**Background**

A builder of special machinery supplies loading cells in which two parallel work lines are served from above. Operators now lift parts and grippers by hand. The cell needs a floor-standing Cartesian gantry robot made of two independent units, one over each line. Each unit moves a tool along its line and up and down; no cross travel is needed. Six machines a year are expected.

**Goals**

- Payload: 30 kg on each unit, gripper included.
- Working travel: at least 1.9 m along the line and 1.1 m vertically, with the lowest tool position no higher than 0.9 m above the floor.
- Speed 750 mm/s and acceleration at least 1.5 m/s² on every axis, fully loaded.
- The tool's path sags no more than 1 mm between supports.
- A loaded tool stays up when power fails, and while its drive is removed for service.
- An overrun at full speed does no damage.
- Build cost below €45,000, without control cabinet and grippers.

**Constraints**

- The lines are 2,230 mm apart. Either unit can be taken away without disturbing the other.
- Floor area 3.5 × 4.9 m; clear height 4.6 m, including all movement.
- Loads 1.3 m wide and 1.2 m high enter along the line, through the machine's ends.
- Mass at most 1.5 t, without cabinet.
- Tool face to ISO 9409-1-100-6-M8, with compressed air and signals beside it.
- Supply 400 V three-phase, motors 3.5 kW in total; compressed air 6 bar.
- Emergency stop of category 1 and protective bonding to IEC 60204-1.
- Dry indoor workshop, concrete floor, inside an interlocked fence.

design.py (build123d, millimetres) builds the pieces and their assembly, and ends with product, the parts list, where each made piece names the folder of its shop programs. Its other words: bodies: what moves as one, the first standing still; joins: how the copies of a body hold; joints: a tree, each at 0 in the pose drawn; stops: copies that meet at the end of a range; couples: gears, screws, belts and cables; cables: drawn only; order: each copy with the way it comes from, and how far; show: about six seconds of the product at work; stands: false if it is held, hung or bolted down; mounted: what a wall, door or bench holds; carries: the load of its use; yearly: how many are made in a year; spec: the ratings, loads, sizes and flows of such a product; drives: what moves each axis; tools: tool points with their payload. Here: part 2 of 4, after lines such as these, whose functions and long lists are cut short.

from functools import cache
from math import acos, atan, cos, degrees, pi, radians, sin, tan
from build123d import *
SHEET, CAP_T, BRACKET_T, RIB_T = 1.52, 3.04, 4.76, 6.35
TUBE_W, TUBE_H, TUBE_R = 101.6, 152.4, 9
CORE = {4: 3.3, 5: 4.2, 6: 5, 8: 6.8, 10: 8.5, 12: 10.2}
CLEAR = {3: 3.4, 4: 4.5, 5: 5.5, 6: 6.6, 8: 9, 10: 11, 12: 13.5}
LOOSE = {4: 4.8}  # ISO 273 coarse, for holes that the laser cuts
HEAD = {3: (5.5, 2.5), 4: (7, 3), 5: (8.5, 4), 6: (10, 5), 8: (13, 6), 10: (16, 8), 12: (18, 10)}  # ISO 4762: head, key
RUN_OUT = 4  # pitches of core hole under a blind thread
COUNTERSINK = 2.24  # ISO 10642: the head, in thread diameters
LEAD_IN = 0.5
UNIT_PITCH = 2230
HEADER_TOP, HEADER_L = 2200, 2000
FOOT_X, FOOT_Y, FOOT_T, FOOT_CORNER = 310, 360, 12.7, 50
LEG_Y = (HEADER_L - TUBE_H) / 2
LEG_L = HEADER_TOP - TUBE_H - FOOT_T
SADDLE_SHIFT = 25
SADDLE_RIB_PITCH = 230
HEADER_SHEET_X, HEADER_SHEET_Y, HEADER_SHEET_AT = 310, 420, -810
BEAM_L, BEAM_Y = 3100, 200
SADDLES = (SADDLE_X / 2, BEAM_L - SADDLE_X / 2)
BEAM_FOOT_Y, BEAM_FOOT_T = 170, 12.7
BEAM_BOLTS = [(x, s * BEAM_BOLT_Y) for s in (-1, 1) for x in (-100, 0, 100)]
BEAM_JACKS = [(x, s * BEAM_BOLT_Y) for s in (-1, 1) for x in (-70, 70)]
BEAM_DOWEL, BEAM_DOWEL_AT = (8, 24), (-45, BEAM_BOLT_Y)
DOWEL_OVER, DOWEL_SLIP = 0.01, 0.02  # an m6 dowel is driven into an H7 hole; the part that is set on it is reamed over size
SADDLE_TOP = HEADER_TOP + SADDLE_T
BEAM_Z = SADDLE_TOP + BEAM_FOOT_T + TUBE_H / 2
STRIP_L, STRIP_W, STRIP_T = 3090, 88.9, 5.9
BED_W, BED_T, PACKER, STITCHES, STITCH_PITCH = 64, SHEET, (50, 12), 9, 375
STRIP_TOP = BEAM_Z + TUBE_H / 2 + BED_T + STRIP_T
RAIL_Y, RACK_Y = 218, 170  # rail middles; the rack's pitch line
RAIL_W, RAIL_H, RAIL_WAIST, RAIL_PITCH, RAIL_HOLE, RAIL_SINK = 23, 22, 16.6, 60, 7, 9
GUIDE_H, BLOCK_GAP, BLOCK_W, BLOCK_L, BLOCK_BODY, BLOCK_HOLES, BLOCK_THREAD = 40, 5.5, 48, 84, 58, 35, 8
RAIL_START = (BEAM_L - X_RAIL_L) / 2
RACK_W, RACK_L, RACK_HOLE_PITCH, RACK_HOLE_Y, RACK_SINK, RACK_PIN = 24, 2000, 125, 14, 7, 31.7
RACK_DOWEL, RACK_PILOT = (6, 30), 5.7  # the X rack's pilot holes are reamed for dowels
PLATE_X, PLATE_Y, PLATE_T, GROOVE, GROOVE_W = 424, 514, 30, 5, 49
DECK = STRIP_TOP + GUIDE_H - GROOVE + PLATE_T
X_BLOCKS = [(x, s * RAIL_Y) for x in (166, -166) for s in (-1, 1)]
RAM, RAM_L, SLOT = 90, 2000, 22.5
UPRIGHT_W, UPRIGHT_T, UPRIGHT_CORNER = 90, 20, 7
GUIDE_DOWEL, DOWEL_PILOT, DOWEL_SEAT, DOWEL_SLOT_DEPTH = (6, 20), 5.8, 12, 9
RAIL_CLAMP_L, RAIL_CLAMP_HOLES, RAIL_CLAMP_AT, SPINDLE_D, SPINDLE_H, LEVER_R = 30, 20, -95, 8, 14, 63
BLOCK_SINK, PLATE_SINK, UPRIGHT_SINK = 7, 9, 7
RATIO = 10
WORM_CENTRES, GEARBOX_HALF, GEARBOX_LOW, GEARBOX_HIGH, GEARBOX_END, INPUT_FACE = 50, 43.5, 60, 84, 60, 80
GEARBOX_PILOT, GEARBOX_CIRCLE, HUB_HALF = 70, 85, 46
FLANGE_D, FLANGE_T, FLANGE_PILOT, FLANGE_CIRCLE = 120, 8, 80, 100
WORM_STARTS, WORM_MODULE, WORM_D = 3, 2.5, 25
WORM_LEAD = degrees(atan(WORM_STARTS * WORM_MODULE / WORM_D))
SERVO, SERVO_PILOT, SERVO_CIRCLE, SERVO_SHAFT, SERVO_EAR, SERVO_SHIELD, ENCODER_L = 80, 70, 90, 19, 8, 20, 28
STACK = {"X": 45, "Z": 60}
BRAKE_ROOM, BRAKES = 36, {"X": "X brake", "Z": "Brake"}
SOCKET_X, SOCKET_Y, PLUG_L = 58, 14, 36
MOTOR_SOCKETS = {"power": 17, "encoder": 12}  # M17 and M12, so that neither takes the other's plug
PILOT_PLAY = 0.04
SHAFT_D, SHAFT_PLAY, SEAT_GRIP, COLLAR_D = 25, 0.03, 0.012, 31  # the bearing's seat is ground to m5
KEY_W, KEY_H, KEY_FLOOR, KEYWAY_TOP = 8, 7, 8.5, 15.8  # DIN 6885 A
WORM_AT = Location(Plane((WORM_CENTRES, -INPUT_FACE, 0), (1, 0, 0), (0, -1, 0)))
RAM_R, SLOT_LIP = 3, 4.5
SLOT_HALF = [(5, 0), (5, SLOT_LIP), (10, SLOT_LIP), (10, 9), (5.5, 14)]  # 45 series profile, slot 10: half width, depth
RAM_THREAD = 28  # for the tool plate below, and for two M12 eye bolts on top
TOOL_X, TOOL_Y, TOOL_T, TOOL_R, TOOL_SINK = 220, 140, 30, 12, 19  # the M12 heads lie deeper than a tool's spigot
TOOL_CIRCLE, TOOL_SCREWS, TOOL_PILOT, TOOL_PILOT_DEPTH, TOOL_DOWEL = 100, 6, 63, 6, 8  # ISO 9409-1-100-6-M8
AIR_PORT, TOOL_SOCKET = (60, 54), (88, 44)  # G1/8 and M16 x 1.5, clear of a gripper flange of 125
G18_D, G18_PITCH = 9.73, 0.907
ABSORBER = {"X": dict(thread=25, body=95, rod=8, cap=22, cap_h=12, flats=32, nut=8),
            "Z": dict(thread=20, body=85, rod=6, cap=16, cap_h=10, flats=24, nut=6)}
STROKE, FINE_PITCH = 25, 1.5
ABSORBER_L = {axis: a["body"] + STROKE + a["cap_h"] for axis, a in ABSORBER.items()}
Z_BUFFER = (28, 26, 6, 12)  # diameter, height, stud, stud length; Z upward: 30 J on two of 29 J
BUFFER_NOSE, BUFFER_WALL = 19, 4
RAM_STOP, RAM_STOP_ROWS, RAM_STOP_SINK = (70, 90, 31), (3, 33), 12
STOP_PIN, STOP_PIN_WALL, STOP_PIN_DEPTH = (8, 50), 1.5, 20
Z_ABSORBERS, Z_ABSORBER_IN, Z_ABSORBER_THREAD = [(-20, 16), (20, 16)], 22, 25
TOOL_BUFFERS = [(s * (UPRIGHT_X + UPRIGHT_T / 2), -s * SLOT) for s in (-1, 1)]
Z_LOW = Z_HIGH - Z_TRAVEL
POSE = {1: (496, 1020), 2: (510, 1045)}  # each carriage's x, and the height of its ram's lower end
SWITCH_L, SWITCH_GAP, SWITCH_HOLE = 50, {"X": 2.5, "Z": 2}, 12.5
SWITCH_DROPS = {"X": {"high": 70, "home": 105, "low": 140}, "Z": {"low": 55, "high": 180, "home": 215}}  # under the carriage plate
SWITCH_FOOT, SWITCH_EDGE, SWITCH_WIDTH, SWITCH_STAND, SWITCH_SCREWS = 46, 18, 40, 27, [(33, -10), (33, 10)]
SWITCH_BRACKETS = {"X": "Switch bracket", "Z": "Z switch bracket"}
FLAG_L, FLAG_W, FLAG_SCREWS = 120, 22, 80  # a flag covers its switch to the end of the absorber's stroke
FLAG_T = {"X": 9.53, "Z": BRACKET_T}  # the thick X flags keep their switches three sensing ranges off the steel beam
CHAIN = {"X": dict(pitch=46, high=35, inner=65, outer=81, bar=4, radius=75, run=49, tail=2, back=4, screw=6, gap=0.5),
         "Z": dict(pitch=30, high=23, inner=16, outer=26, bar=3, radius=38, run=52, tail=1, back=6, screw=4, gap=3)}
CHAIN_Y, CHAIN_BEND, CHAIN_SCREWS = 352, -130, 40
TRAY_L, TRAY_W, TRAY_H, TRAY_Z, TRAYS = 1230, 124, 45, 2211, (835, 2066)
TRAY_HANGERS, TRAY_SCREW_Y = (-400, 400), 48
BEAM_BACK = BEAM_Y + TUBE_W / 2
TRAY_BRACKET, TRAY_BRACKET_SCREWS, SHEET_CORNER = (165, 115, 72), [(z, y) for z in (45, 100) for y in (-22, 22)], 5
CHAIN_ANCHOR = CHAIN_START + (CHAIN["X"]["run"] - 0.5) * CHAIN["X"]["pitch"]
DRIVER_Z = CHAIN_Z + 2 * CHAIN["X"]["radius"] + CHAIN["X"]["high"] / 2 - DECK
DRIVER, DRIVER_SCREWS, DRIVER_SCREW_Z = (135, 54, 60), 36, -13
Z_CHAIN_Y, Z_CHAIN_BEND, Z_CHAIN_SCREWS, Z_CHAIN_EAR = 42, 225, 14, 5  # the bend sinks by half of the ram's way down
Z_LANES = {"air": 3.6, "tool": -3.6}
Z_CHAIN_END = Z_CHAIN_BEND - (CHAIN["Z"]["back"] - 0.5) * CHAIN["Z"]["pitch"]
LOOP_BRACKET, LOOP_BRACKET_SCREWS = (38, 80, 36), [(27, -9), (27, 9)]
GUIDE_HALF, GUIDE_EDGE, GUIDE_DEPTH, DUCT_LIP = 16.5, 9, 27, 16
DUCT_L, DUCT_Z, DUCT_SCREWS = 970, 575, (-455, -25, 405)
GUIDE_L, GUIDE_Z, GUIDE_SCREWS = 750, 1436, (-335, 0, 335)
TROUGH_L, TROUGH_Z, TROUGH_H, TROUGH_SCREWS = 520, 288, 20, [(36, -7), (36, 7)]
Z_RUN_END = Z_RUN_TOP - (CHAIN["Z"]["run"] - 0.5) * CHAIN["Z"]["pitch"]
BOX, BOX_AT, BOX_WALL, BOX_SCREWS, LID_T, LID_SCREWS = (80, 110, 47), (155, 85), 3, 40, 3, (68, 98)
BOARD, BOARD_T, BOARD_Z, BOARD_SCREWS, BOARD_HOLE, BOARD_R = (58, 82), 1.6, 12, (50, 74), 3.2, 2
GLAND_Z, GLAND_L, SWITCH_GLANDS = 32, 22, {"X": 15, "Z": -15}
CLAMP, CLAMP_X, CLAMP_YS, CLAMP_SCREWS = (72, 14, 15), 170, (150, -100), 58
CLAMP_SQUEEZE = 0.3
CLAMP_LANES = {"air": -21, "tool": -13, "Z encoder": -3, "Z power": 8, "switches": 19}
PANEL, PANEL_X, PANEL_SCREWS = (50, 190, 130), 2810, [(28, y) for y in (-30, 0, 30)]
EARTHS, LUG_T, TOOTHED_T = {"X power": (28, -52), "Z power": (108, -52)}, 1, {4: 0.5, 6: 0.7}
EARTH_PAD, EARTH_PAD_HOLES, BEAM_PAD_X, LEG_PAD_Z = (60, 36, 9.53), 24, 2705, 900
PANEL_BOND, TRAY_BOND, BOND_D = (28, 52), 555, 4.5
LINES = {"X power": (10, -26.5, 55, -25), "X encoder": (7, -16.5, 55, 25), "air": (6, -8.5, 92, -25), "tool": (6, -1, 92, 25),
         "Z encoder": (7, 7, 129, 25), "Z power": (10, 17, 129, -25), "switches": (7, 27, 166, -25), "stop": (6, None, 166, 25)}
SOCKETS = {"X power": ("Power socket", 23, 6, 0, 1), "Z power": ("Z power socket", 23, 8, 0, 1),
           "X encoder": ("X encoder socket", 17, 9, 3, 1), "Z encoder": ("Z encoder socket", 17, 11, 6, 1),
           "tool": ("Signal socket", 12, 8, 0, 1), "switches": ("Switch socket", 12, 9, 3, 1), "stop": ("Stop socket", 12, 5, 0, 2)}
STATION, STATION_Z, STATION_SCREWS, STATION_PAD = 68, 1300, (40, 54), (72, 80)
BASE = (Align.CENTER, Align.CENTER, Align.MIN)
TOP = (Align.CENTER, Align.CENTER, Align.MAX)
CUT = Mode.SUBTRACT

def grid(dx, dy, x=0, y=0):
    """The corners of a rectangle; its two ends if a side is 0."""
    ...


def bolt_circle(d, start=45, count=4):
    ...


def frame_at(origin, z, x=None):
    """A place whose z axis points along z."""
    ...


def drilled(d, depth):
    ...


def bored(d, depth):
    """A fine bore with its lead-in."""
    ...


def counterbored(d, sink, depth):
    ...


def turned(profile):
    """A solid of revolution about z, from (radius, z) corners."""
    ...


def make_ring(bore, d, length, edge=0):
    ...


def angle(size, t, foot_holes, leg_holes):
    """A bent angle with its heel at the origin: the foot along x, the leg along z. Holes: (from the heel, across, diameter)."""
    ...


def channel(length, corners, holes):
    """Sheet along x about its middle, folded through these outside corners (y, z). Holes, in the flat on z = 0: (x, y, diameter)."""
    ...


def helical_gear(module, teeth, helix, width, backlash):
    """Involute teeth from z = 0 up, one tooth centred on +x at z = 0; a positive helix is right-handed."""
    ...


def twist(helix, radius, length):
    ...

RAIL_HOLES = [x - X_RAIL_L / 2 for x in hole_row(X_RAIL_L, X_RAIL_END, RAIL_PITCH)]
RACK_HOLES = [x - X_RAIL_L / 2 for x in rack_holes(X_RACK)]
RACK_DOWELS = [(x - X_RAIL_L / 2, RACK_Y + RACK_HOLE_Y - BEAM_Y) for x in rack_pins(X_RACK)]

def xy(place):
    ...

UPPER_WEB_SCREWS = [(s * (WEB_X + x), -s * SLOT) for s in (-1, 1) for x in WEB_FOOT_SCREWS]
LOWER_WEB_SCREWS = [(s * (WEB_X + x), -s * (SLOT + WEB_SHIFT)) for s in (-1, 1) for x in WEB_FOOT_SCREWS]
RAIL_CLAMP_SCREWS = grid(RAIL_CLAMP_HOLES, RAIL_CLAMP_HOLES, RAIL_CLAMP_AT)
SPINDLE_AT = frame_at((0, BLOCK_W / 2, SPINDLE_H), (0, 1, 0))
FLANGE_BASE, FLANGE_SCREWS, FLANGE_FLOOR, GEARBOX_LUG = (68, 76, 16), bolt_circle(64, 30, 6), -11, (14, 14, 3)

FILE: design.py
@cache
def make_gearbox_housing():
    side, low, high, end = GEARBOX_HALF - 2, -GEARBOX_LOW, GEARBOX_HIGH, GEARBOX_END
    with BuildPart() as housing:
        with BuildSketch() as feet:  # four corner feet with sloped flanks
            Polygon((low, end), (low, 30), (low + 10, 24), (low + 36, 24), (low + 36, end), align=None)
            Polygon((high, end), (high - 40, end), (high - 40, 24), (high - 12, 24), (high, 32), align=None)
            mirror(about=Plane.XZ)
        extrude(amount=side + 1, both=True)
        with BuildSketch(Plane.XY.offset(side), Plane.XY.offset(-side)):  # nut pockets
            add(feet.sketch)
            offset(amount=-5)
        extrude(amount=17, both=True, mode=CUT)
        with Locations([frame_at((x, 0, 0), (0, 1, 0)) for x in (low - 25, high + 25)]):  # scoops between the pads
            Cylinder(34, 2 * end, mode=CUT)
        with BuildSketch(Plane.YZ.offset(low)):
            with Locations(grid(90, 0)):
                RectangleRounded(20, 38, 5)
        extrude(amount=18, mode=CUT)
        with Locations([frame_at((x, y, z), (s, 0, 0)) for x, s in ((low, -1), (high, 1)) for y, z in grid(80, 70)]):
            drilled(8.5, 8)
        with Locations([frame_at((x, s * end, z), (0, s, 0)) for s in (-1, 1) for x, z in grid(104, 70, 12)]):
            drilled(8.5, 7)
        drum = [(51, 24), (47, 29), (46, 35), (40, 37), (38, side), (0, side)]
        add(turned([(r, -z) for r, z in reversed(drum)] + drum))
        with BuildSketch(Plane.YZ.offset(low + 3)):  # waisted ribs from pad to pad
            for s in (-1, 1):
                SlotArc(Edge.make_three_point_arc((-29, 28 * s), (0, 16 * s), (29, 28 * s)), 5)
        extrude(amount=22)
        with BuildSketch():
            with Locations(bolt_circle(GEARBOX_CIRCLE)):
                RectangleRounded(*GEARBOX_LUG)
        extrude(amount=side, both=True)
        with Locations(WORM_AT):
            add(turned([(0, -140), (30, -140), (30, -114), (24, -108), (24, -52), (32, -46), (32, -20), (0, -20)]))
        with BuildSketch(Plane(WORM_AT).offset(-20)):
            RectangleRounded(*FLANGE_BASE)
        extrude(amount=-9)
        with Locations([WORM_AT * Pos(x, y, -20) for x, y in FLANGE_SCREWS]):
            drilled(6, 8)
        for y in range(-18, 19, 12):  # cooling fins
            with BuildSketch(Plane.XZ.offset(y)):
                Polygon((36, -39), (70, -32), (75, -26), (75, 26), (70, 32), (36, 39), align=None)
            extrude(amount=1.5, both=True)
        with Locations((71, 0)):
            Box(4, 52, 2 * side)
        with Locations([frame_at((0, 0, s * side), (0, 0, s)) for s in (-1, 1)]):  # faces for the bearing caps
            Cylinder(53, 2, align=BASE, mode=CUT)
        Cylinder(45, 34, mode=CUT)  # oil room
        Hole(68 / 2)
        with Locations(WORM_AT):
            add(turned([(0, -140), (23.5, -140), (23.5, -118), (20, -118), (20, -37), (27.5, -37), (27.5, -20), (0, -20)]), mode=CUT)
        with Locations([frame_at((x, y, s * side), (0, 0, s)) for s in (-1, 1) for x, y in bolt_circle(GEARBOX_CIRCLE)]):
            drilled(8, 13)
        with Locations(frame_at((-50, 0, 0), (-1, 0, 0))):  # filler boss
            Cylinder(8, 3, align=BASE)
        with Locations(frame_at((-53, 0, 0), (-1, 0, 0))):
            drilled(10, 10)
    return housing.part


@cache
def make_gearbox_bearing_cap():
    with BuildPart() as cap:
        with BuildSketch(Plane.XY.offset(GEARBOX_HALF)):
            Circle(38)
            with Locations(bolt_circle(GEARBOX_CIRCLE)):
                RectangleRounded(*GEARBOX_LUG)
                Circle(4.25, mode=CUT)
        extrude(amount=-2)
        with Locations((0, 0, HUB_HALF)):
            Cylinder((GEARBOX_PILOT - PILOT_PLAY) / 2, 3, align=TOP)
            Cylinder(68 / 2, 13, align=TOP)
        Hole(62 / 2)
    return cap.part


@cache
def make_gearbox_input_flange():
    with BuildPart() as flange:
        add(turned([(0, -20), (32, -20), (40, -14), (42, -FLANGE_T), (FLANGE_D / 2, -FLANGE_T), (FLANGE_D / 2, 0), (FLANGE_PILOT / 2, 0), (FLANGE_PILOT / 2, -4),
                    (38, -4), (38, FLANGE_FLOOR), (26, FLANGE_FLOOR), (26, -9), (0, -9)]))
        with BuildSketch(Plane.XY.offset(-20)):
            RectangleRounded(*FLANGE_BASE)
        extrude(amount=5)
        with BuildSketch(*[Plane.XZ.rotated((0, 0, 45 + 90 * k)) for k in range(4)]):  # struts, each with a window behind it
            Polygon((34, -20), (50, -20), (57, -FLANGE_T), (53, -FLANGE_T), (48, -16), (34, -16), align=None)
        extrude(amount=2.5, both=True)
        Hole(47 / 2)
        with Locations(FLANGE_SCREWS):
            Hole(CLEAR[6] / 2)
        with BuildSketch():  # cored pockets between the bolt holes
            for start in (22, 45, 68):
                with PolarLocations(FLANGE_CIRCLE / 2 + (2 if start == 45 else -2), 4, start):
                    RegularPolygon(8, 3, rotation=180 if start == 45 else 0)
        extrude(amount=-4, mode=CUT)
        with Locations(bolt_circle(FLANGE_CIRCLE, 0)):
            drilled(7, FLANGE_T)
    return flange.part


@cache
def make_gearbox_end_cap():
    return turned([(0, -140), (23.5, -140), (23.5, -132), (20.5, -132), (20.5, -138), (0, -138)])


@cache
def make_gearbox_oil_plug():
    with BuildPart() as plug:
        add(turned([(0, -7), (5, -7), (5, 0), (7, 0), (7, 3), (0, 3)]))
        with BuildSketch(Plane.XY.offset(3)):
            RegularPolygon(2.5, 6, major_radius=False)
        extrude(amount=-4, mode=CUT)
    return plug.part


@cache
def make_worm():
    """Three right-handed starts; z = 0 is the input flange's face"""
    length, helix = 36, 90 - WORM_LEAD
    with BuildPart() as worm:
        add(turned([(0, -132), (10, -132), (10, -118), (13, -118), (13, -114), (9, -110), (9, -50), (18, -42), (18, -37), (15, -37), (15, -2), (0, -2)]))
        with Locations(Pos(0, 0, -INPUT_FACE - length / 2) * Rot(0, 0, -twist(helix, WORM_D / 2, length / 2))):
            add(helical_gear(WORM_MODULE * cos(radians(WORM_LEAD)), WORM_STARTS, helix, length, 0.6))
        drilled(SERVO_SHAFT + 0.02, 33)
        Box(12.3, 6, 33, align=(Align.MIN, Align.CENTER, Align.MAX), mode=CUT)
    return worm.part


@cache
def make_worm_wheel():
    width = 20
    with BuildPart() as wheel:
        with Locations(Pos(0, 0, -width / 2) * Rot(0, 0, -twist(WORM_LEAD, WORM_CENTRES - WORM_D / 2, width / 2))):
            add(helical_gear(WORM_MODULE * cos(radians(WORM_LEAD)), WORM_STARTS * RATIO, WORM_LEAD, width, 0.2))
        Hole(58 / 2)
    return wheel.part


@cache
def make_wheel_hub():
    with BuildPart() as hub:
        Cylinder(40 / 2, 2 * HUB_HALF)
        Cylinder(47 / 2, 36)
        Cylinder(58 / 2, 20)
        Hole(SHAFT_D / 2)
        Box(KEYWAY_TOP, KEY_W, 2 * HUB_HALF, align=(Align.MIN, Align.CENTER, Align.CENTER), mode=CUT)
    return hub.part


@cache
def make_unit_bearing(bore, d, width):
    """A ball bearing inside a bought unit: two rings and the balls between them."""
    section, circle = (d - bore) / 2, (d + bore) / 4
    with BuildPart() as bearing:
        add(make_ring(bore + 0.04, bore + 0.6 * section, width))
        add(make_ring(d - 0.6 * section, d, width))
        with Locations((0, 0, width / 2)):
            with PolarLocations(circle, int(7 * circle / section)):
                Sphere(0.27 * section, rotation=(0, 0, 90))
    return bearing.part


@cache
def make_lip_seal(bore, d):  # DIN 3760, type A
    r, rim = bore / 2, d / 2 + 0.15  # lip and rim are drawn into what they press on
    return turned([(r + 0.5, 1), (r + 2, 1), (r + 3, 5), (rim - 2, 5), (rim - 2, 0), (rim, 0), (rim, 7), (r + 1, 7), (r - 0.4, 2)])


# ---------------------------------------------------------------- servo motors (bought); z = 0 is the mounting face
def rear_shield(axis):
    return SERVO_SHIELD + STACK[axis] + 26


def servo_back(axis):
    return rear_shield(axis) + 13 + BRAKE_ROOM


def servo_section(z):
    with BuildSketch(Plane.XY.offset(z)) as section:
        Rectangle(SERVO, SERVO)
        with GridLocations(SERVO, SERVO, 2, 2):  # room for the flange screws
            RectangleRounded(29, 29, 6, mode=CUT)
    return section.sketch


def angled_socket(kind, y, z):
    """A socket on the motor's side, its mouth toward the shaft."""
    with Locations((SERVO / 2 - 1, y, z)):
        Box(SOCKET_X - SERVO / 2 + 11, 20, 20, align=(Align.MIN, Align.CENTER, Align.MIN))
    with Locations((SOCKET_X, y, z)):
        Cylinder(MOTOR_SOCKETS[kind] / 2, 8, align=TOP)


def socket_heights(axis):
    return {"power": servo_back(axis) - 22, "encoder": servo_back(axis) + 3}


@cache
def make_servo_flange():
    with BuildPart() as flange:
        with BuildSketch():
            RectangleRounded(SERVO, SERVO, 7)
        extrude(amount=SERVO_EAR)
        extrude(servo_section(SERVO_EAR), amount=SERVO_SHIELD - SERVO_EAR)
        Cylinder((SERVO_PILOT - PILOT_PLAY) / 2, 3, align=TOP)
        Hole(22 / 2)
        with Locations((0, 0, SERVO_SHIELD)):
            drilled(47, 17)
        with Locations(bolt_circle(SERVO_CIRCLE)):
            Hole(CLEAR[6] / 2)
    return flange.part


@cache
def make_servo_housing(axis):
    shield, back = rear_shield(axis), servo_back(axis)
    with BuildPart() as housing:
        extrude(servo_section(SERVO_SHIELD), amount=back - SERVO_SHIELD)
        angled_socket("power", SOCKET_Y, socket_heights(axis)["power"])
        Hole(22 / 2)
        with Locations((0, 0, shield)):
            drilled(70, shield)
            Cylinder(35 / 2, 11, align=BASE, mode=CUT)
        with Locations((0, 0, back - 3)):
            drilled(70, BRAKE_ROOM - 3)
    return housing.part


@cache
def make_servo_stator(axis):
    with BuildPart() as stator:
        with BuildSketch(Plane.XY.offset(SERVO_SHIELD + 13)):
            Circle(70 / 2)
            Circle(42 / 2, mode=CUT)
            with PolarLocations(27, 12):
                SlotOverall(9, 6, mode=CUT)
        extrude(amount=STACK[axis])
    return stator.part


@cache
def make_servo_winding(axis):
    start = SERVO_SHIELD + 13
    with BuildPart() as winding:
        with BuildSketch(Plane.XY.offset(start)):
            with PolarLocations(27, 12):
                SlotOverall(8.6, 5.6)
        extrude(amount=STACK[axis])
        with Locations((0, 0, start - 10), (0, 0, start + STACK[axis])):
            add(make_ring(43, 66, 10, 1))
    return winding.part


MOTOR_KEY = (6, 6, 25)
MOTOR_KEY_AT = (SERVO_SHAFT / 2 - 3.5, 0, -25)


@cache
def make_servo_rotor(axis):
    start, shield, back = SERVO_SHIELD + 13, rear_shield(axis), servo_back(axis)
    with BuildPart() as rotor:
        add(turned([(0, -40), (SERVO_SHAFT / 2 - LEAD_IN, -40), (SERVO_SHAFT / 2, LEAD_IN - 40), (SERVO_SHAFT / 2, -3), (10, -3), (10, 17), (13, 17), (13, start), (20.5, start),
                    (20.5, start + STACK[axis]), (10, start + STACK[axis]), (10, shield), (7.5, shield), (7.5, back + 4), (4, back + 4), (4, back + 9), (0, back + 9)]))
        with BuildSketch(Plane.YZ.offset(MOTOR_KEY_AT[0])):
            with Locations((0, MOTOR_KEY_AT[2])):
                SlotOverall(MOTOR_KEY[2], MOTOR_KEY[0], rotation=90)
        extrude(amount=MOTOR_KEY[1], mode=CUT)
    return rotor.part


@cache
def make_brake_magnet():
    return turned([(11, 0), (18, 0), (18, 14), (29, 14), (29, 0), (35, 0), (35, 20), (11, 20)])


@cache
def make_encoder_cover():
    with BuildPart() as cover:
        extrude(servo_section(0), amount=ENCODER_L)
        chamfer(cover.edges().group_by(Axis.Z)[-1], 2)
        angled_socket("encoder", -SOCKET_Y, 3)
        Cylinder(66 / 2, ENCODER_L - 3, align=BASE, mode=CUT)
    return cover.part


@cache
def make_encoder_disc():
    return turned([(4, 4), (8, 4), (8, 8), (20, 8), (20, 9), (4, 9)])


@cache
def make_encoder_board():
    with BuildPart() as board:
        with PolarLocations(25, 3):
            Cylinder(2.5, 13, align=BASE)
        with Locations((0, 0, 13)):
            Cylinder(30, 1.6, align=BASE)
        with Locations((-15, 0, 13)):  # read head
            Box(8, 8, 3, align=TOP)
        with Locations((0, 0, 14.6), (16, -12, 14.6), (-14, 14, 14.6)):  # chips
            Box(10, 10, 2, align=BASE)
    return board.part


@cache
def make_motor_plug(kind):
    """A cable plug; z = 0 is its mouth."""
    r, cable = MOTOR_SOCKETS[kind] / 2, LINES[f"Z {kind}"][0] / 2 + 0.2
    return turned([(r, 0), (r + 2, 0), (r + 2, 12), (r + 0.5, 13), (r + 0.5, PLUG_L - 8), (cable + 1.3, PLUG_L), (cable, PLUG_L), (cable, PLUG_L - 8), (0, PLUG_L - 8), (0, 8), (r, 8)])


# ================================================================ ram
def quarter_turns(points):
    return [[((x, y), (-y, x), (-x, -y), (y, -x))[k] for x, y in points] for k in range(4)]


def ram_section():
    h = RAM / 2
    slots = [[(y + w, h - d) for w, d in reversed(SLOT_HALF)] + [(y - w, h - d) for w, d in SLOT_HALF] for y in (-SLOT, SLOT)]
    corner = [(35.5, 35.5), (42.5, 35.5), (42.5, 42.5), (35.5, 42.5)]
    side = [(-11, 33), (11, 33), (10, 35), (10, 42.5), (-10, 42.5), (-10, 35)]
    middle = [p for arm in quarter_turns([(30.5, -13), (30.5, 13), (19, 13), (13, 19)]) for p in arm]
    with BuildSketch() as section:
        RectangleRounded(RAM, RAM, RAM_R)
        for cell in [middle] + [copy for shape in (*slots, corner, side) for copy in quarter_turns(shape)]:
            Polygon(*cell, align=None, mode=CUT)
        with Locations(grid(2 * SLOT, 2 * SLOT)):
            Circle(CORE[12] / 2, mode=CUT)
    return section.sketch


RAM_STOP_Z = DECK - Z_LOW + ABSORBER_L["Z"] - Z_ABSORBER_IN + RAM_STOP[1] / 2
RAM_STOP_SCREWS = [(x, y) for x in (-SLOT, SLOT) for y in RAM_STOP_ROWS]
RAM_PINS = [(0, RAM / 2, RAM_STOP_Z + y) for y in RAM_STOP_ROWS]
TOOL_THREADS = bolt_circle(TOOL_CIRCLE, 180 / TOOL_SCREWS, TOOL_SCREWS)


@cache
def make_ram():
    with BuildPart() as ram:
        extrude(ram_section(), amount=RAM_L)
        with Locations([frame_at((x, y, z), (0, 0, way)) for z, way in ((0, -1), (RAM_L, 1)) for x, y in grid(2 * SLOT, 2 * SLOT)]):
            drilled(12, RAM_THREAD)
        with Locations([frame_at(spot, (0, 1, 0)) for spot in RAM_PINS]):
            drilled(STOP_PIN[0], STOP_PIN_DEPTH)
    return ram.part


@cache
def make_tool_plate():  # z = 0 is the tool face
    with BuildPart() as plate:
        with BuildSketch():
            RectangleRounded(TOOL_X, TOOL_Y, TOOL_R)
        extrude(amount=TOOL_T)
        with Locations([frame_at((x, y, 0), (0, 0, -1)) for x, y in grid(2 * SLOT, 2 * SLOT)]):
            counterbored(12, TOOL_SINK, TOOL_T)
        with Locations(frame_at((0, 0, 0), (0, 0, -1))):
            bored(TOOL_PILOT, TOOL_PILOT_DEPTH)
        for d, spots in ((8, TOOL_THREADS), (TOOL_DOWEL, [(-TOOL_CIRCLE / 2, 0)]), (6, TOOL_BUFFERS), (G18_D, [AIR_PORT]), (16, [TOOL_SOCKET])):
            with Locations(spots):
                Hole(d / 2)
    return plate.part


@cache
def make_ram_stop():
    with BuildPart() as stop:
        Box(*RAM_STOP, align=BASE)
        with Locations([(x, y, RAM_STOP[2]) for x, y in RAM_STOP_SCREWS]):
            counterbored(8, RAM_STOP_SINK, RAM_STOP[2])
        with Locations([(0, y) for y in RAM_STOP_ROWS]):
            Hole(STOP_PIN[0] / 2)
        with Locations([frame_at((x, -RAM_STOP[1] / 2, z), (0, -1, 0)) for x, z in Z_ABSORBERS]):
            drilled(ABSORBER["Z"]["thread"], Z_ABSORBER_THREAD)
            drilled(ABSORBER["Z"]["thread"] - FINE_PITCH, Z_ABSORBER_THREAD + RUN_OUT * FINE_PITCH)
    return stop.part


@cache
def make_absorber(axis):  # z = 0 is the face of its cap
    a, back = ABSORBER[axis], -ABSORBER_L[axis]
    with BuildPart() as body:
        with Locations((0, 0, back)):
            Cylinder(a["thread"] / 2, a["body"], align=BASE)
        chamfer(body.edges().filter_by(GeomType.CIRCLE), 1)
        with Locations([(x, y, back) for x, y in grid(a["thread"], 0)]):  # spanner flats
            Box(3, a["thread"], 8, align=BASE, mode=CUT)
        with Locations((0, 0, back + a["body"])):
            drilled(a["rod"] + 0.04, 2 * STROKE)
    return body.part


@cache
def make_absorber_rod(axis):
    a = ABSORBER[axis]
    with BuildPart() as rod:
        Cylinder(a["cap"] / 2, a["cap_h"], align=TOP)
        chamfer(rod.edges().sort_by(Axis.Z)[-1], 1)
        Cylinder(a["rod"] / 2, a["cap_h"] + 2 * STROKE, align=TOP)
    return rod.part


def make_absorber_nut(axis):
    return make_nut(*[ABSORBER[axis][size] for size in ("thread", "flats", "nut")])


@cache
def make_buffer_stud():
    _, _, thread, length = Z_BUFFER
    with BuildPart() as stud:
        with Locations((0, 0, BUFFER_WALL)):
            add(make_cap_screw(thread, length + BUFFER_WALL))
    return stud.part


@cache
def make_buffer():
    """A hollow, barrel-shaped damper, screwed on through its floor."""
    (d, high, thread, _), nose = Z_BUFFER, BUFFER_NOSE / 2
    with BuildPart() as buffer:
        with BuildSketch(Plane.XZ):
            with BuildLine():
                outer, inner = [ThreePointArc((nose - wall, wall), (d / 2 - wall, (high + wall) / 2), (nose - wall, high)) for wall in (0, BUFFER_WALL)]
                Line(outer @ 1, inner @ 1)
                Polyline(outer @ 0, (thread / 2, 0), (thread / 2, BUFFER_WALL), inner @ 0)
            make_face()
        revolve(axis=Axis.Z)
    return buffer.part


# ================================================================ switches, chains and wiring
def switch_flag(axis):
    with BuildPart() as flag:
        with BuildSketch():
            RectangleRounded(FLAG_L, FLAG_W, 2)
        extrude(amount=FLAG_T[axis])
        with Locations([(x, y, FLAG_T[axis]) for x, y in grid(FLAG_SCREWS, 0)]):
            CounterSinkHole(CLEAR[4] / 2, COUNTERSINK * 4 / 2, counter_sink_angle=90)
    return flag.part


@cache
def make_switch_flag():
    return switch_flag("Z")


@cache
def make_x_switch_flag():
    return switch_flag("X")


def socket_thread(line):
    return 20 if "power" in line else 16


# Bent angles: size, thickness, holes in the foot, holes in the leg
ANGLES = {**{SWITCH_BRACKETS[axis]: ((SWITCH_FOOT, max(drops.values()) + SWITCH_EDGE, SWITCH_WIDTH), RIB_T, [(x, y, CLEAR[5]) for x, y in SWITCH_SCREWS], [(z, 0, SWITCH_HOLE) for z in drops.values()])
             for axis, drops in SWITCH_DROPS.items()},
          "Tray bracket": (TRAY_BRACKET, BRACKET_T, [(x, y, 4) for x, y in grid(2 * TRAY_SCREW_Y, 0, CHAIN_Y - BEAM_BACK)], [(z, y, LOOSE[4]) for z, y in TRAY_BRACKET_SCREWS]),
          "Chain driver": (DRIVER, BRACKET_T, [(x, y, CLEAR[6]) for x, y in grid(CHAIN_SCREWS, 0, CHAIN_Y - PLATE_Y / 2)], [(z, y, CLEAR[6]) for z, y in grid(0, DRIVER_SCREWS, DRIVER_SCREW_Z - DRIVER_Z)]),
          "Loop bracket": (LOOP_BRACKET, BRACKET_T, [(x, y, CLEAR[5]) for x, y in LOOP_BRACKET_SCREWS], [(z, y, LOOSE[4]) for z, y in grid(Z_CHAIN_SCREWS, 0, Z_CHAIN_END)] + [(z, y, 4) for z, y in TROUGH_SCREWS]),
          "Connector plate": (PANEL, BRACKET_T, [(x, y, LOOSE[4]) for x, y in PANEL_SCREWS],
                              [(*spot, socket_thread(line) + 0.4) for line, (_, _, *spot) in LINES.items()] + [(*spot, 4) for spot in EARTHS.values()] + [(*PANEL_BOND, 6)])}


@cache
def make_switch_bracket():
    return angle(*ANGLES["Switch bracket"])


@cache
def make_z_switch_bracket():
    return angle(*ANGLES["Z switch bracket"])


@cache
def make_tray_bracket():
    return angle(*ANGLES["Tray bracket"])


@cache
def make_chain_driver():
    return angle(*ANGLES["Chain driver"])


@cache
def make_loop_bracket():
    return angle(*ANGLES["Loop bracket"])


@cache
def make_connector_plate():
    return angle(*ANGLES["Connector plate"])


TRAY_HOLES = ([(x, s * TRAY_SCREW_Y, LOOSE[4]) for x in TRAY_HANGERS for s in (-1, 1)]
              + [(x, y, CLEAR[6]) for x, y in grid(0, CHAIN_SCREWS, CHAIN_ANCHOR - TRAYS[1]) + grid(2 * TRAY_BOND, 0, 0, -TRAY_SCREW_Y)])
GUIDE_SIDE = Z_CHAIN_Y + GUIDE_HALF - SLOT
GUIDE_SECTION = [(-GUIDE_EDGE, 0), (GUIDE_SIDE, 0), (GUIDE_SIDE, GUIDE_DEPTH)]
Z_RUN_SCREWS = grid(Z_CHAIN_SCREWS, 0, DUCT_Z - Z_RUN_END)


def u_section(half, high):
    return [(-half, high), (-half, 0), (half, 0), (half, high)]


# Folded channels: length, outside corners, holes
CHANNELS = {"Chain tray": (TRAY_L, u_section(TRAY_W / 2, TRAY_H), TRAY_HOLES),
            "Chain duct": (DUCT_L, GUIDE_SECTION + [(GUIDE_SIDE - DUCT_LIP, GUIDE_DEPTH)], [(x, 0, LOOSE[4]) for x in DUCT_SCREWS] + [(x, y, CLEAR[5]) for x, y in Z_RUN_SCREWS]),
            "Chain guide": (GUIDE_L, GUIDE_SECTION, [(x, 0, LOOSE[4]) for x in GUIDE_SCREWS]),
            "Chain trough": (TROUGH_L, u_section(GUIDE_HALF, TROUGH_H), [(z - TROUGH_Z, y, LOOSE[4]) for z, y, _ in ANGLES["Loop bracket"][3]])}


@cache
def make_chain_tray():
    return channel(*CHANNELS["Chain tray"])


@cache
def make_chain_duct():
    return channel(*CHANNELS["Chain duct"])


@cache
def make_chain_guide():
    return channel(*CHANNELS["Chain guide"])


@cache
def make_chain_trough():
    return channel(*CHANNELS["Chain trough"])


def chain_links(axis, links, end, opened):
    """Side bands and crossbars of an energy chain, z across it. The end link is solid on the loop's outside, for its screws, and has a strain relief for each line."""
    c, lanes = CHAIN[axis], Z_LANES if axis == "Z" else {line: lane for line, (_, lane, _, _) in LINES.items() if lane}
    half, high, nick, reach = c["pitch"] / 2, c["high"] / 2, c["high"] / 5, (c["high"] - c["bar"]) / 2
    edge = {s: [xy(link * Pos(x, s * y)) for link in links for x, y in ((-half, high - nick), (-half / 2, high), (half / 2, high))] + [xy(links[-1] * Pos(half, s * (high - nick)))] for s in (-1, 1)}
    barred = [(k, link) for k, link in enumerate(links) if k != end]
    with BuildPart() as chain:
        with BuildSketch(Plane.XY.offset(c["inner"] / 2), Plane.XY.offset(-c["outer"] / 2)):
            Polygon(*edge[-1], *reversed(edge[1]), align=None)
            with Locations([link * Pos(0.6 * half, 0) for link in links]):
                Circle(0.24 * high, mode=CUT)
        extrude(amount=(c["outer"] - c["inner"]) / 2)
        with Locations([link * Pos(0, -reach) for k, link in barred] + [link * Pos(0, reach) for k, link in barred if k not in opened]):
            Box(0.7 * half, c["bar"], c["inner"])
        with Locations(links[end] * Pos(0, c["bar"] - high)):
            Box(1.7 * half, 2 * c["bar"], c["inner"])
        relief = links[end] * Pos((0.75 if end else -0.75) * half, 0)
        with Locations(relief):
            Box(0.15 * half, 2 * (high - nick), c["inner"])
        for line, lane in lanes.items():
            with Locations(relief * frame_at((0, 0, -lane), (1, 0, 0))):
                Cylinder(LINES[line][0] / 2, half, mode=CUT)
    return chain.part


def chain_threads(axis, part):
    """Places of the brass inserts in an end link."""
    c = CHAIN[axis]
    x, y, way = ((c["run"] - 0.5) * c["pitch"], -c["high"] / 2, -1) if part == "run" else ((c["back"] - 0.5) * c["pitch"], 2 * c["radius"] + c["high"] / 2, 1)
    return [frame_at((x + u, y, v), (0, way, 0)) for u, v in (grid(0, CHAIN_SCREWS) if axis == "X" else grid(Z_CHAIN_SCREWS, 0))]


@cache
def make_chain_run(axis):  # a chain is one length whose bend rolls at half speed; it is drawn as a straight run and a loop that rides with the carriage
    c = CHAIN[axis]
    end = (c["run"] - 0.5) * c["pitch"]
    with BuildPart() as run:
        add(chain_links(axis, [Pos((k + 0.5) * c["pitch"], 0) for k in range(-c["tail"], c["run"])], c["tail"] + c["run"] - 1, range(c["tail"] + 1)))
        if axis == "X":
            with Locations(chain_threads(axis, "run")):
                drilled(c["screw"], 2 * c["bar"])
        else:
            with Locations((end, -c["high"] / 2, c["inner"] / 2)):  # an ear over the ram's slot
                Box(c["pitch"], Z_CHAIN_EAR, 18, align=(Align.CENTER, Align.MIN, Align.MIN))
            with Locations([frame_at((x, Z_CHAIN_EAR - c["high"] / 2, z), (0, 1, 0)) for x, z in grid(Z_CHAIN_SCREWS, 0, end, Z_CHAIN_Y - SLOT)]):
                drilled(CLEAR[5], Z_CHAIN_EAR)
    return run.part


@cache
def make_chain_loop(axis):
    c = CHAIN[axis]
    r, count = c["radius"], round(pi * c["radius"] / c["pitch"])
    bend = [Pos(0, r) * Rot(0, 0, -180 * (k + 0.5) / count) * Pos(0, -r * cos(pi / (2 * count))) for k in range(count)]
    back = [Pos((k + 0.5) * c["pitch"], 2 * r) * Rot(0, 0, 180) for k in range(c["back"])]
    with BuildPart() as loop:
        add(chain_links(axis, (bend + back)[::-1], 0, (count + c["back"] - 1,)))
        with Locations((0, c["high"] / 2 + c["gap"])):
            Box(4 * r, 2 * r, 2 * r, align=(Align.CENTER, Align.MAX, Align.CENTER), mode=CUT)
        with Locations(chain_threads(axis, "loop")):
            drilled(c["screw"], 2 * c["bar"])
    return loop.part


@cache
def make_cable_clamp():
    with BuildPart() as clamp:
        with BuildSketch():
            RectangleRounded(CLAMP[0], CLAMP[1], 3)
        extrude(amount=CLAMP[2])
        with BuildSketch(Plane.XZ):
            for line, x in CLAMP_LANES.items():
                with Locations((x, 0)):
                    SlotOverall(2 * (LINES[line][0] - CLAMP_SQUEEZE), LINES[line][0] + CLAMP_SQUEEZE, rotation=90)
        extrude(amount=CLAMP[1], both=True, mode=CUT)
        with Locations(grid(CLAMP_SCREWS, 0)):
            Hole(CLEAR[5] / 2)
    return clamp.part


@cache
def make_proximity_switch():
    """M12 x 1 barrel (IEC 60947-5-2); the sensing face is z = 0."""
    return turned([(0, 0), (5.2, 0), (5.2, 1), (6, 1), (6, SWITCH_L - 6), (5, SWITCH_L - 6), (4, SWITCH_L), (0, SWITCH_L)])


BOX_ENTRIES = [(20, frame_at((-BOX[0] / 2, -y, GLAND_Z), (-1, 0, 0))) for y in SWITCH_GLANDS.values()] + [(20, frame_at((BOX[0] / 2, 0, GLAND_Z), (1, 0, 0)))]


@cache
def make_junction_box():
    with BuildPart() as box:
        with BuildSketch():
            RectangleRounded(BOX[0], BOX[1], 5)
        extrude(amount=BOX[2])
        with BuildSketch(Plane.XY.offset(BOX_WALL)):
            Rectangle(BOX[0] - 2 * BOX_WALL, BOX[1] - 2 * BOX_WALL)
            with Locations(grid(*LID_SCREWS)):
                Circle(5, mode=CUT)
        extrude(amount=BOX[2], mode=CUT)
        with Locations([(x, y, BOARD_Z) for x, y in grid(*BOARD_SCREWS)]):
            Cylinder(3.5, BOARD_Z - 1, align=TOP)
            drilled(3, 8)
        with Locations([(x, y, BOX[2]) for x, y in grid(*LID_SCREWS)]):
            drilled(4, 10)
        with Locations(grid(0, BOX_SCREWS)):
            Hole(CLEAR[5] / 2)
        for d, at in BOX_ENTRIES:
            with Locations(at * Pos(0, 0, -1)):
                Cylinder(d / 2 + 3, 5, align=TOP)
            with Locations(at):
                drilled(d, 7)
    return box.part


@cache
def make_junction_box_lid():
    with BuildPart() as lid:
        with BuildSketch():
            RectangleRounded(BOX[0], BOX[1], 5)
        extrude(amount=LID_T)
        chamfer(lid.edges().group_by(Axis.Z)[-1], 1)
        with Locations(grid(*LID_SCREWS)):
            Hole(CLEAR[4] / 2)
    return lid.part

@cache
def make_switch_board():
    with BuildPart() as board:
        with BuildSketch():
            RectangleRounded(*BOARD, BOARD_R)
            with Locations(grid(*BOARD_SCREWS)):
                Circle(BOARD_HOLE / 2, mode=CUT)
        extrude(amount=BOARD_T)
    return board.part


GLAND_WAYS = [(3.2 * cos(radians(a)), 3.2 * sin(radians(a))) for a in (120, 0, 240)]


@cache
def make_gland(thread, cable, ways=1):
    """M16 or M20 x 1.5 (EN 62444), with a seal for one cable or for three."""
    r = thread / 2
    with BuildPart() as gland:
        add(turned([(0, -6), (r, -6), (r, 6), (r + 1.5, 6), (r + 1.5, GLAND_L - 5), (r - 2, GLAND_L), (0, GLAND_L)]))
        with BuildSketch():
            RegularPolygon(r + 2, 6, major_radius=False, rotation=30)
        extrude(amount=4)
        with Locations(GLAND_WAYS if ways == 3 else [(0, 0)]):
            Hole(cable / 2 + 0.1)
    return gland.part


@cache
def make_panel_socket(line):
    """A keyed round socket (M12 to IEC 61076-2-101, M17 or M23); its flange seats on z = 0."""
    thread, (_, mate, outer, inner, keyways) = socket_thread(line), SOCKETS[line]
    with BuildPart() as socket:
        add(turned([(0, -12), (thread / 2, -12), (thread / 2, 0), (mate / 2 + 1.5, 0), (mate / 2 + 1.5, 14), (mate / 2, 14), (mate / 2, 5), (mate / 2 - 2, 5), (mate / 2 - 2, 13), (0, 13)]))
        with BuildSketch():
            RegularPolygon(max(thread, mate) / 2 + 2, 6, major_radius=False)
        extrude(amount=4)
        with Locations((0, 0, 13)):
            with Locations(bolt_circle(0.4 * mate, 0, outer) + bolt_circle(mate / 6, 0, inner)):
                drilled(0.6 * mate / outer, 6)
            with PolarLocations(mate / 2 - 2, keyways, 90):
                drilled(1.4, 8)
    return socket.part


@cache
def make_push_in_fitting(thread, length, flats):
    """For 6 mm tube; the hexagon seats on z = 0."""
    with BuildPart() as fitting:
        add(turned([(0, -length), (thread / 2, -length), (thread / 2, 0), (5.9, 0), (5.9, 16.5), (4.5, 16.5), (4.5, 18), (5.9, 18), (5.9, 19), (0, 19)]))
        with BuildSketch():
            RegularPolygon(flats / 2, 6, major_radius=False)
        extrude(amount=5)
        Hole(6.1 / 2)
    return fitting.part


@cache
def make_earth_lug(d):
    with BuildPart() as lug:
        with BuildSketch():
            Circle(d)
            Rectangle(3 * d, d, align=(Align.MIN, Align.CENTER))
            Circle((d + 0.3) / 2, mode=CUT)
        extrude(amount=LUG_T)
        with Locations(frame_at(lug_mouth(d), (1, 0, 0))):
            Cylinder(0.6 * d, 2.5 * d, align=TOP)
    return lug.part


def lug_mouth(d):
    return 5 * d, 0, 0.65 * d


@cache
def make_toothed_washer(d, outside):  # DIN 6797 A
    with BuildPart() as washer:
        with BuildSketch():
            Circle(outside / 2)
            Circle((d + 0.3) / 2, mode=CUT)
            with PolarLocations(outside / 2, 8):
                Rectangle(2, 1.1, mode=CUT)
        extrude(amount=TOOTHED_T[d])
    return washer.part


STATION_BASE_H, STATION_H, STATION_WALL, CONTACT_BLOCK = 27, 53, 2.5, 30
STATION_ENTRY = frame_at((0, STATION / 2, 14.5), (0, 1, 0))


@cache
def make_stop_station_base():
    with BuildPart() as base:
        with BuildSketch():
            RectangleRounded(STATION, STATION, 5)
        extrude(amount=STATION_BASE_H)
        offset(amount=-STATION_WALL, openings=base.faces().sort_by(Axis.Z)[-1])
        with Locations(grid(*STATION_SCREWS)):
            Hole(CLEAR[4] / 2)
        with Locations(STATION_ENTRY * Pos(0, 0, -1)):
            Cylinder(12.4, 5, align=TOP)
        with Locations(STATION_ENTRY):
            drilled(20, 7)
    return base.part


@cache
def make_stop_station_lid():
    with BuildPart() as lid:
        with BuildSketch(Plane.XY.offset(STATION_BASE_H)):
            RectangleRounded(STATION, STATION, 5)
        extrude(amount=STATION_H - STATION_BASE_H)
        offset(amount=-STATION_WALL, openings=lid.faces().sort_by(Axis.Z)[0])
        fillet(lid.edges().group_by(Axis.Z)[-1], 2)
        Hole(22 / 2)
    return lid.part


@cache
def make_stop_button():
    with BuildPart() as button:
        with Locations((0, 0, STATION_H)):
            add(turned([(0, -CONTACT_BLOCK), (14.5, -CONTACT_BLOCK), (14.5, -STATION_WALL), (11, -STATION_WALL), (11, 0), (14.5, 0), (14.5, 11), (9, 11), (9, 20), (20, 20), (20, 39), (0, 39)]))
        fillet(button.edges().group_by(Axis.Z)[-1], 9)
    return button.part


@cache
def make_cable_clip():
    with BuildPart() as clip:
        Box(25, 25, 2, align=BASE)
        Box(8, 11, 11, align=BASE)
        with Locations(frame_at((0, 0, 5.5), (1, 0, 0))):
            Hole(6.6 / 2)
    return clip.part


# ================================================================ standard parts
@cache
def make_cap_screw(d, length):  # ISO 4762
    head, key = HEAD[d]
    with BuildPart() as screw:
        add(turned([(0, -length), (d / 2 - 0.5, -length), (d / 2, 0.5 - length), (d / 2, 0), (head / 2, 0), (head / 2, 0.9 * d), (head / 2 - 0.09 * d, d), (0, d)]))
        with BuildSketch(Plane.XY.offset(d)):
            RegularPolygon(key / 2, 6, major_radius=False)
        extrude(amount=-0.55 * d, mode=CUT)
    return screw.part


@cache
def make_countersunk_screw(d, length):  # ISO 10642
    with BuildPart() as screw:
        add(turned([(0, -length), (d / 2 - 0.5, -length), (d / 2, 0.5 - length), (d / 2, (1 - COUNTERSINK) * d / 2), (COUNTERSINK * d / 2, 0), (0, 0)]))
        with BuildSketch():
            RegularPolygon((d - 2) / 2, 6, major_radius=False)
        extrude(amount=-0.44 * d, mode=CUT)
    return screw.part


@cache
def make_nut(d, flats, high):
    with BuildPart() as nut:
        Cylinder(flats / 2 / cos(radians(30)) + 0.01, high, align=BASE)
        chamfer(nut.edges().filter_by(GeomType.CIRCLE), min(0.06 * flats, 0.25 * high))
        with BuildSketch():
            RegularPolygon(flats / 2, 6, major_radius=False)
        extrude(amount=high, mode=Mode.INTERSECT)
        Hole(d / 2)
    return nut.part


@cache
def make_lock_nut():  # ISO 7040 M6
    with BuildPart() as nut:
        add(make_nut(6, 10, 5.2))
        add(turned([(3, 5.2), (4.7, 5.2), (4, 7), (3, 7)]))
    return nut.part


@cache
def make_hammer_nut(d):
    """For slot 10; the shoulders bear on z = 0, and the slot runs along x."""
    with BuildPart() as nut:
        Box(9.8, 19.5, 6, align=TOP)
        chamfer(nut.edges().filter_by(Axis.X).group_by(Axis.Z)[0], 2.5)
        Box(9.8, 9.8, 2.5, align=BASE)
        Hole(d / 2)
    return nut.part


@cache
def make_dowel(d, length):  # ISO 8735, with a thread to draw it by
    with BuildPart() as pin:
        Cylinder((d + DOWEL_OVER) / 2, length, align=BASE)
        chamfer(pin.edges().filter_by(GeomType.CIRCLE), d / 10)
        with Locations((0, 0, length)):
            drilled(d / 2 + 1, d)
    return pin.part


@cache
def make_spring_pin():  # ISO 8752
    d, length = STOP_PIN
    with BuildPart() as pin:
        Cylinder(d / 2, length, align=TOP)
        chamfer(pin.edges().filter_by(GeomType.CIRCLE), STOP_PIN_WALL / 2)
        Hole(d / 2 - STOP_PIN_WALL)
        Box(d, 1, length, align=(Align.MIN, Align.CENTER, Align.MAX), mode=CUT)
    return pin.part


@cache
def make_key(width, high, length):  # DIN 6885 A
    with BuildPart() as key:
        with BuildSketch():
            SlotOverall(length, width)
        extrude(amount=high)
    return key.part


# ================================================================ where each copy goes, what it moves with, and the order of assembly
PLACES, BODIES, JOINS = {}, {"frame": []}, []
JOINTS, COUPLES, DRIVES, STOPS, TOOLS, CABLES = [], [], [], [], [], []
AHEAD, BEHIND, LEFT, RIGHT, UP, DOWN = (1, 0, 0), (-1, 0, 0), (0, 1, 0), (0, -1, 0), (0, 0, 1), (0, 0, -1)
FLIP = Rot(180, 0, 0)


def place(piece, body, *spots):
    """Adds copies of a piece to a body, and gives their names."""
    copies = PLACES.setdefault(piece, [])
    names = [f"{piece}-{len(copies) + k + 1}" for k in range(len(spots))]
    copies.extend(spots)
    BODIES.setdefault(body, []).extend(names)
    return names


def point(at, spot=(0, 0, 0)):
    return [round(v, 3) for v in (at * Pos(*spot)).position]


def heading(at, way=UP):
    return [round(v, 6) + 0.0 for v in (at * Pos(*way)).position - at.position]


def put(names, way=UP, travel=50):
    return [{"put": names, "from": list(way), "travel": travel}]


def fit(piece, body, spots, travel):
    """Copies that go in along their own axes, as screws do."""
    ways = {}
    for name, at in zip(place(piece, body, *spots), spots):
        ways.setdefault(tuple(heading(at)), []).append(name)
    return [step for way, names in ways.items() for step in put(names, way, travel)]


def screws(d, length, body, at, spots, z=0):
    return fit(f"Cap screw M{d}x{length}", body, [at * Pos(x, y, z) for x, y in spots], length + 2)


def aside(group, steps, way, travel):
    return [{"group": group, "steps": steps}] + put(["@" + group], way, travel)


def join(kind, names, others):
    JOINS.extend([a, b, kind] for a in names for b in others)


def locked(steps, host):
    """Screws that go in with medium threadlocker."""
    join("glue", steps[0]["put"], host)
    return steps


def dowels(size, body, spots, host):
    """Each is driven into its host along its own axis."""
    steps = fit("Dowel {}x{}".format(*size), body, spots, size[1] + 2)
    join("press", [name for step in steps for name in step["put"]], host)
    return steps


def absorber(axis, body, tip, reach):
    """Screwed into its block until its cap stands so far out, and locked by a nut; gives its rod too."""
    rod = place(f"{axis} absorber rod", body, tip)
    steps = put(place(f"{axis} absorber", body, tip) + rod, heading(tip), ABSORBER_L[axis] - reach + 2)
    return rod[0], steps + fit(f"{axis} absorber nut", body, [tip * Pos(0, 0, -reach)], reach + 2)


def earth_lug(d, at):
    """A lug under its toothed washer."""
    size = "" if d == 4 else f" M{d}"
    return fit("Earth lug" + size, "frame", [at], 10) + fit("Toothed washer" + size, "frame", [at * Pos(0, 0, LUG_T)], 10)


def portal(n, end):
    """MAG welded flat in a jig, then painted."""
    at = Pos(SADDLES[end] + SADDLE_SHIFT, (n - 1) * UNIT_PITCH)
    under, middle = HEADER_TOP - TUBE_H, HEADER_TOP - TUBE_H / 2
    header = place("Header", "frame", at * frame_at((0, 0, middle), RIGHT))
    steps = put(header)
    for s in (-1, 1):
        cap = place("Tube cap", "frame", at * frame_at((0, s * (HEADER_L / 2 - CAP_T), middle), (0, s, 0)))
        leg = place("Leg", "frame", at * Pos(0, s * LEG_Y, FOOT_T + LEG_L / 2))
        foot = place("Foot plate", "frame", at * Pos(0, s * LEG_Y))
        gusset = place("Gusset", "frame", at * frame_at((-s * BRACKET_T / 2, s * (LEG_Y - TUBE_H / 2), under), (s, 0, 0), (0, -s, 0)))
        steps += put(cap, (0, s, 0)) + put(leg, DOWN) + put(foot, DOWN) + put(gusset, AHEAD, 80)
        join("weld", cap + leg + gusset, header)
        join("weld", foot + gusset, leg)
        for k in range(4):
            side = at * Pos(0, s * LEG_Y, FOOT_T) * Rot(0, 0, 90 * k)
            rib = place("Foot rib", "frame", side * frame_at(((TUBE_W, TUBE_H)[k % 2] / 2, BRACKET_T / 2, 0), RIGHT))
            steps += put(rib, heading(side, AHEAD), 120)
            join("weld", rib, leg + foot)
    saddle = place("Saddle", "frame", saddle_at(n, end))
    ribs = place("Saddle rib", "frame", *[at * frame_at((-TUBE_W / 2, k * SADDLE_RIB_PITCH + RIB_T / 2, HEADER_TOP), RIGHT, BEHIND) for k in (-1, 0, 1)])
    steps += put(saddle) + put(ribs, BEHIND, 120)
    join("weld", saddle + ribs, header)
    join("weld", ribs, saddle)
    pad = place("Earth pad", "frame", leg_pad_at(n, end))
    steps += put(pad, AHEAD)
    join("weld", pad, leg)
    if end:
        pad = place("Station pad", "frame", station_at(n) * Pos(0, 0, -RIB_T))
        steps += put(pad, AHEAD)
        join("weld", pad, leg)
    elif n == 2:
        sheet = place("Header sheet", "frame", at * Pos(0, HEADER_SHEET_AT, HEADER_TOP))
        steps += put(sheet)
        join("weld", sheet, header)  # stitched from below
    return aside(f"portal {n}{'ab'[end]}", steps, UP, 2300)


def saddle_at(n, end):
    return Pos(SADDLES[end], (n - 1) * UNIT_PITCH, HEADER_TOP) * Rot(0, 0, 180 * end)


def station_at(n):
    return frame_at((SADDLES[1] + SADDLE_SHIFT + TUBE_W / 2 + RIB_T, (n - 1) * UNIT_PITCH + LEG_Y, STATION_Z), AHEAD)


def leg_pad_at(n, end):
    return frame_at((SADDLES[end] + SADDLE_SHIFT + TUBE_W / 2, (n - 1) * UNIT_PITCH + LEG_Y, LEG_PAD_Z), AHEAD)


def beam_pad_at(n):
    return frame_at((BEAM_PAD_X, (n - 1) * UNIT_PITCH + BEAM_BACK, BEAM_Z), LEFT)


def carriage_at(n):
    return Pos(POSE[n][0], (n - 1) * UNIT_PITCH, DECK)


def ram_at(n):
    return Pos(POSE[n][0], (n - 1) * UNIT_PITCH, POSE[n][1])


def guide_block(body, at):
    return place("Guide block", body, at) + place("Ball return", body, at) + place("Block wiper", body, at)


def bridge(n):
    """The rear beam is the master: one dowel in each foot spaces the portals, which are anchored afterwards. The front beam is set parallel to it on its bolts."""
    unit, steps = Pos(0, (n - 1) * UNIT_PITCH), []
    for which, s in (("Front", -1), ("Rear", 1)):
        at = unit * Pos(BEAM_L / 2, s * BEAM_Y, BEAM_Z)
        soles = [unit * Pos(x, s * BEAM_Y, SADDLE_TOP) for x in SADDLES]
        bar = place(f"{which} beam", "frame", at)
        seat = place(f"{which} seat", "frame", at * Pos(0, 0, TUBE_H / 2 + BED_T))
        stitches = [spot for k in range(STITCHES) for spot in grid(0, STRIP_W - PACKER[1], (k - STITCHES // 2) * STITCH_PITCH)]
        packers = place("Seat packer", "frame", *[at * Pos(x, y, TUBE_H / 2) for x, y in stitches])
        bed = place(f"{which} seat bed", "frame", at * Pos(0, 0, TUBE_H / 2))
        feet = place("Beam foot", "frame", *soles)
        caps = place("Tube cap", "frame", *[at * frame_at((e * (BEAM_L / 2 - CAP_T), 0, 0), (e, 0, 0)) for e in (-1, 1)])
        pad = place("Earth pad", "frame", beam_pad_at(n)) if which == "Rear" else []
        join("weld", feet + caps + pad, bar)
        join("weld", packers, bar + seat)
        join("glue", bed, bar + seat)
        parts = put(bar) + put(caps[:1], BEHIND) + put(caps[1:], AHEAD) + put(feet, DOWN) + (put(pad, LEFT) if pad else []) + put(packers) + put(seat)
        steps += aside(f"{which.lower()} beam {n}", parts + [{"put": bed, "in_place": "poured"}], UP, 100)
        for end, sole in enumerate(soles):
            steps += screws(10, 30, "frame", sole, BEAM_JACKS, 30)  # jack screws, which level the beam
            steps += fit("Washer M10", "frame", [sole * Pos(x, y, BEAM_FOOT_T) for x, y in BEAM_BOLTS], 35)
            steps += screws(10, 30, "frame", sole, BEAM_BOLTS, BEAM_FOOT_T + 2)
            if which == "Rear":
                steps += dowels(BEAM_DOWEL, "frame", [sole * Pos(*BEAM_DOWEL_AT, -DOWEL_SEAT)], [f"Saddle-{2 * n - 1 + end}"])
    top = unit * Pos(BEAM_L / 2, 0, STRIP_TOP)
    steps += fit("X rail", "frame", [unit * Pos(RAIL_START, s * RAIL_Y, STRIP_TOP) for s in (-1, 1)], 30)
    steps += screws(6, 25, "frame", top, [(x, s * RAIL_Y) for s in (-1, 1) for x in RAIL_HOLES], RAIL_H - RAIL_SINK)
    rack = place("X rack", "frame", unit * Pos(RAIL_START, RACK_Y, STRIP_TOP))
    steps += put(rack) + screws(6, 30, "frame", top, [(x, RACK_Y + RACK_HOLE_Y) for x in RACK_HOLES], RACK_W - RACK_SINK)
    # Once screwed down, the rack is the jig for its own dowel holes
    steps += dowels(RACK_DOWEL, "frame", [top * Pos(x, BEAM_Y + y, RACK_W - RACK_DOWEL[1]) for x, y in RACK_DOWELS], seat)
    for x, y in X_BLOCKS:
        steps += put(guide_block(f"carriage {n}", unit * Pos(POSE[n][0] + x, y, STRIP_TOP)), BEHIND, POSE[n][0] + x + BLOCK_L)
    return rack[0], steps


BOX_PLACE = Pos(*BOX_AT, -PLATE_T) * FLIP


def rib_screws(n, k):
    """Through the plate into the two ribs of an upright; the master's are 0."""
    at, body, pair = carriage_at(n), f"carriage {n}", slice(2 * k, 2 * k + 2)
    return screws(8, 35, body, at, LOWER_WEB_SCREWS[pair], -PLATE_SINK) + screws(8, 45, body, at * FLIP, [(x, -y) for x, y in UPPER_WEB_SCREWS[pair]], PLATE_T)


def rail_clamp(n, upright):
    body, lever_body, at = f"carriage {n}", f"clamp lever {n}", upright * Pos(RAIL_CLAMP_AT, 0, -GUIDE_H)
    parts = place("Rail clamp", body, at) + place("Rail clamp lever", lever_body, at * SPINDLE_AT)
    JOINTS.append({"name": lever_body, "type": "hinge", "on": body, "moves": lever_body, "at": point(at * SPINDLE_AT), "axis": heading(at * SPINDLE_AT), "holds_by": parts})
    return put(parts, heading(at, DOWN), 30) + screws(6, 20, body, upright, RAIL_CLAMP_SCREWS, UPRIGHT_T - UPRIGHT_SINK)
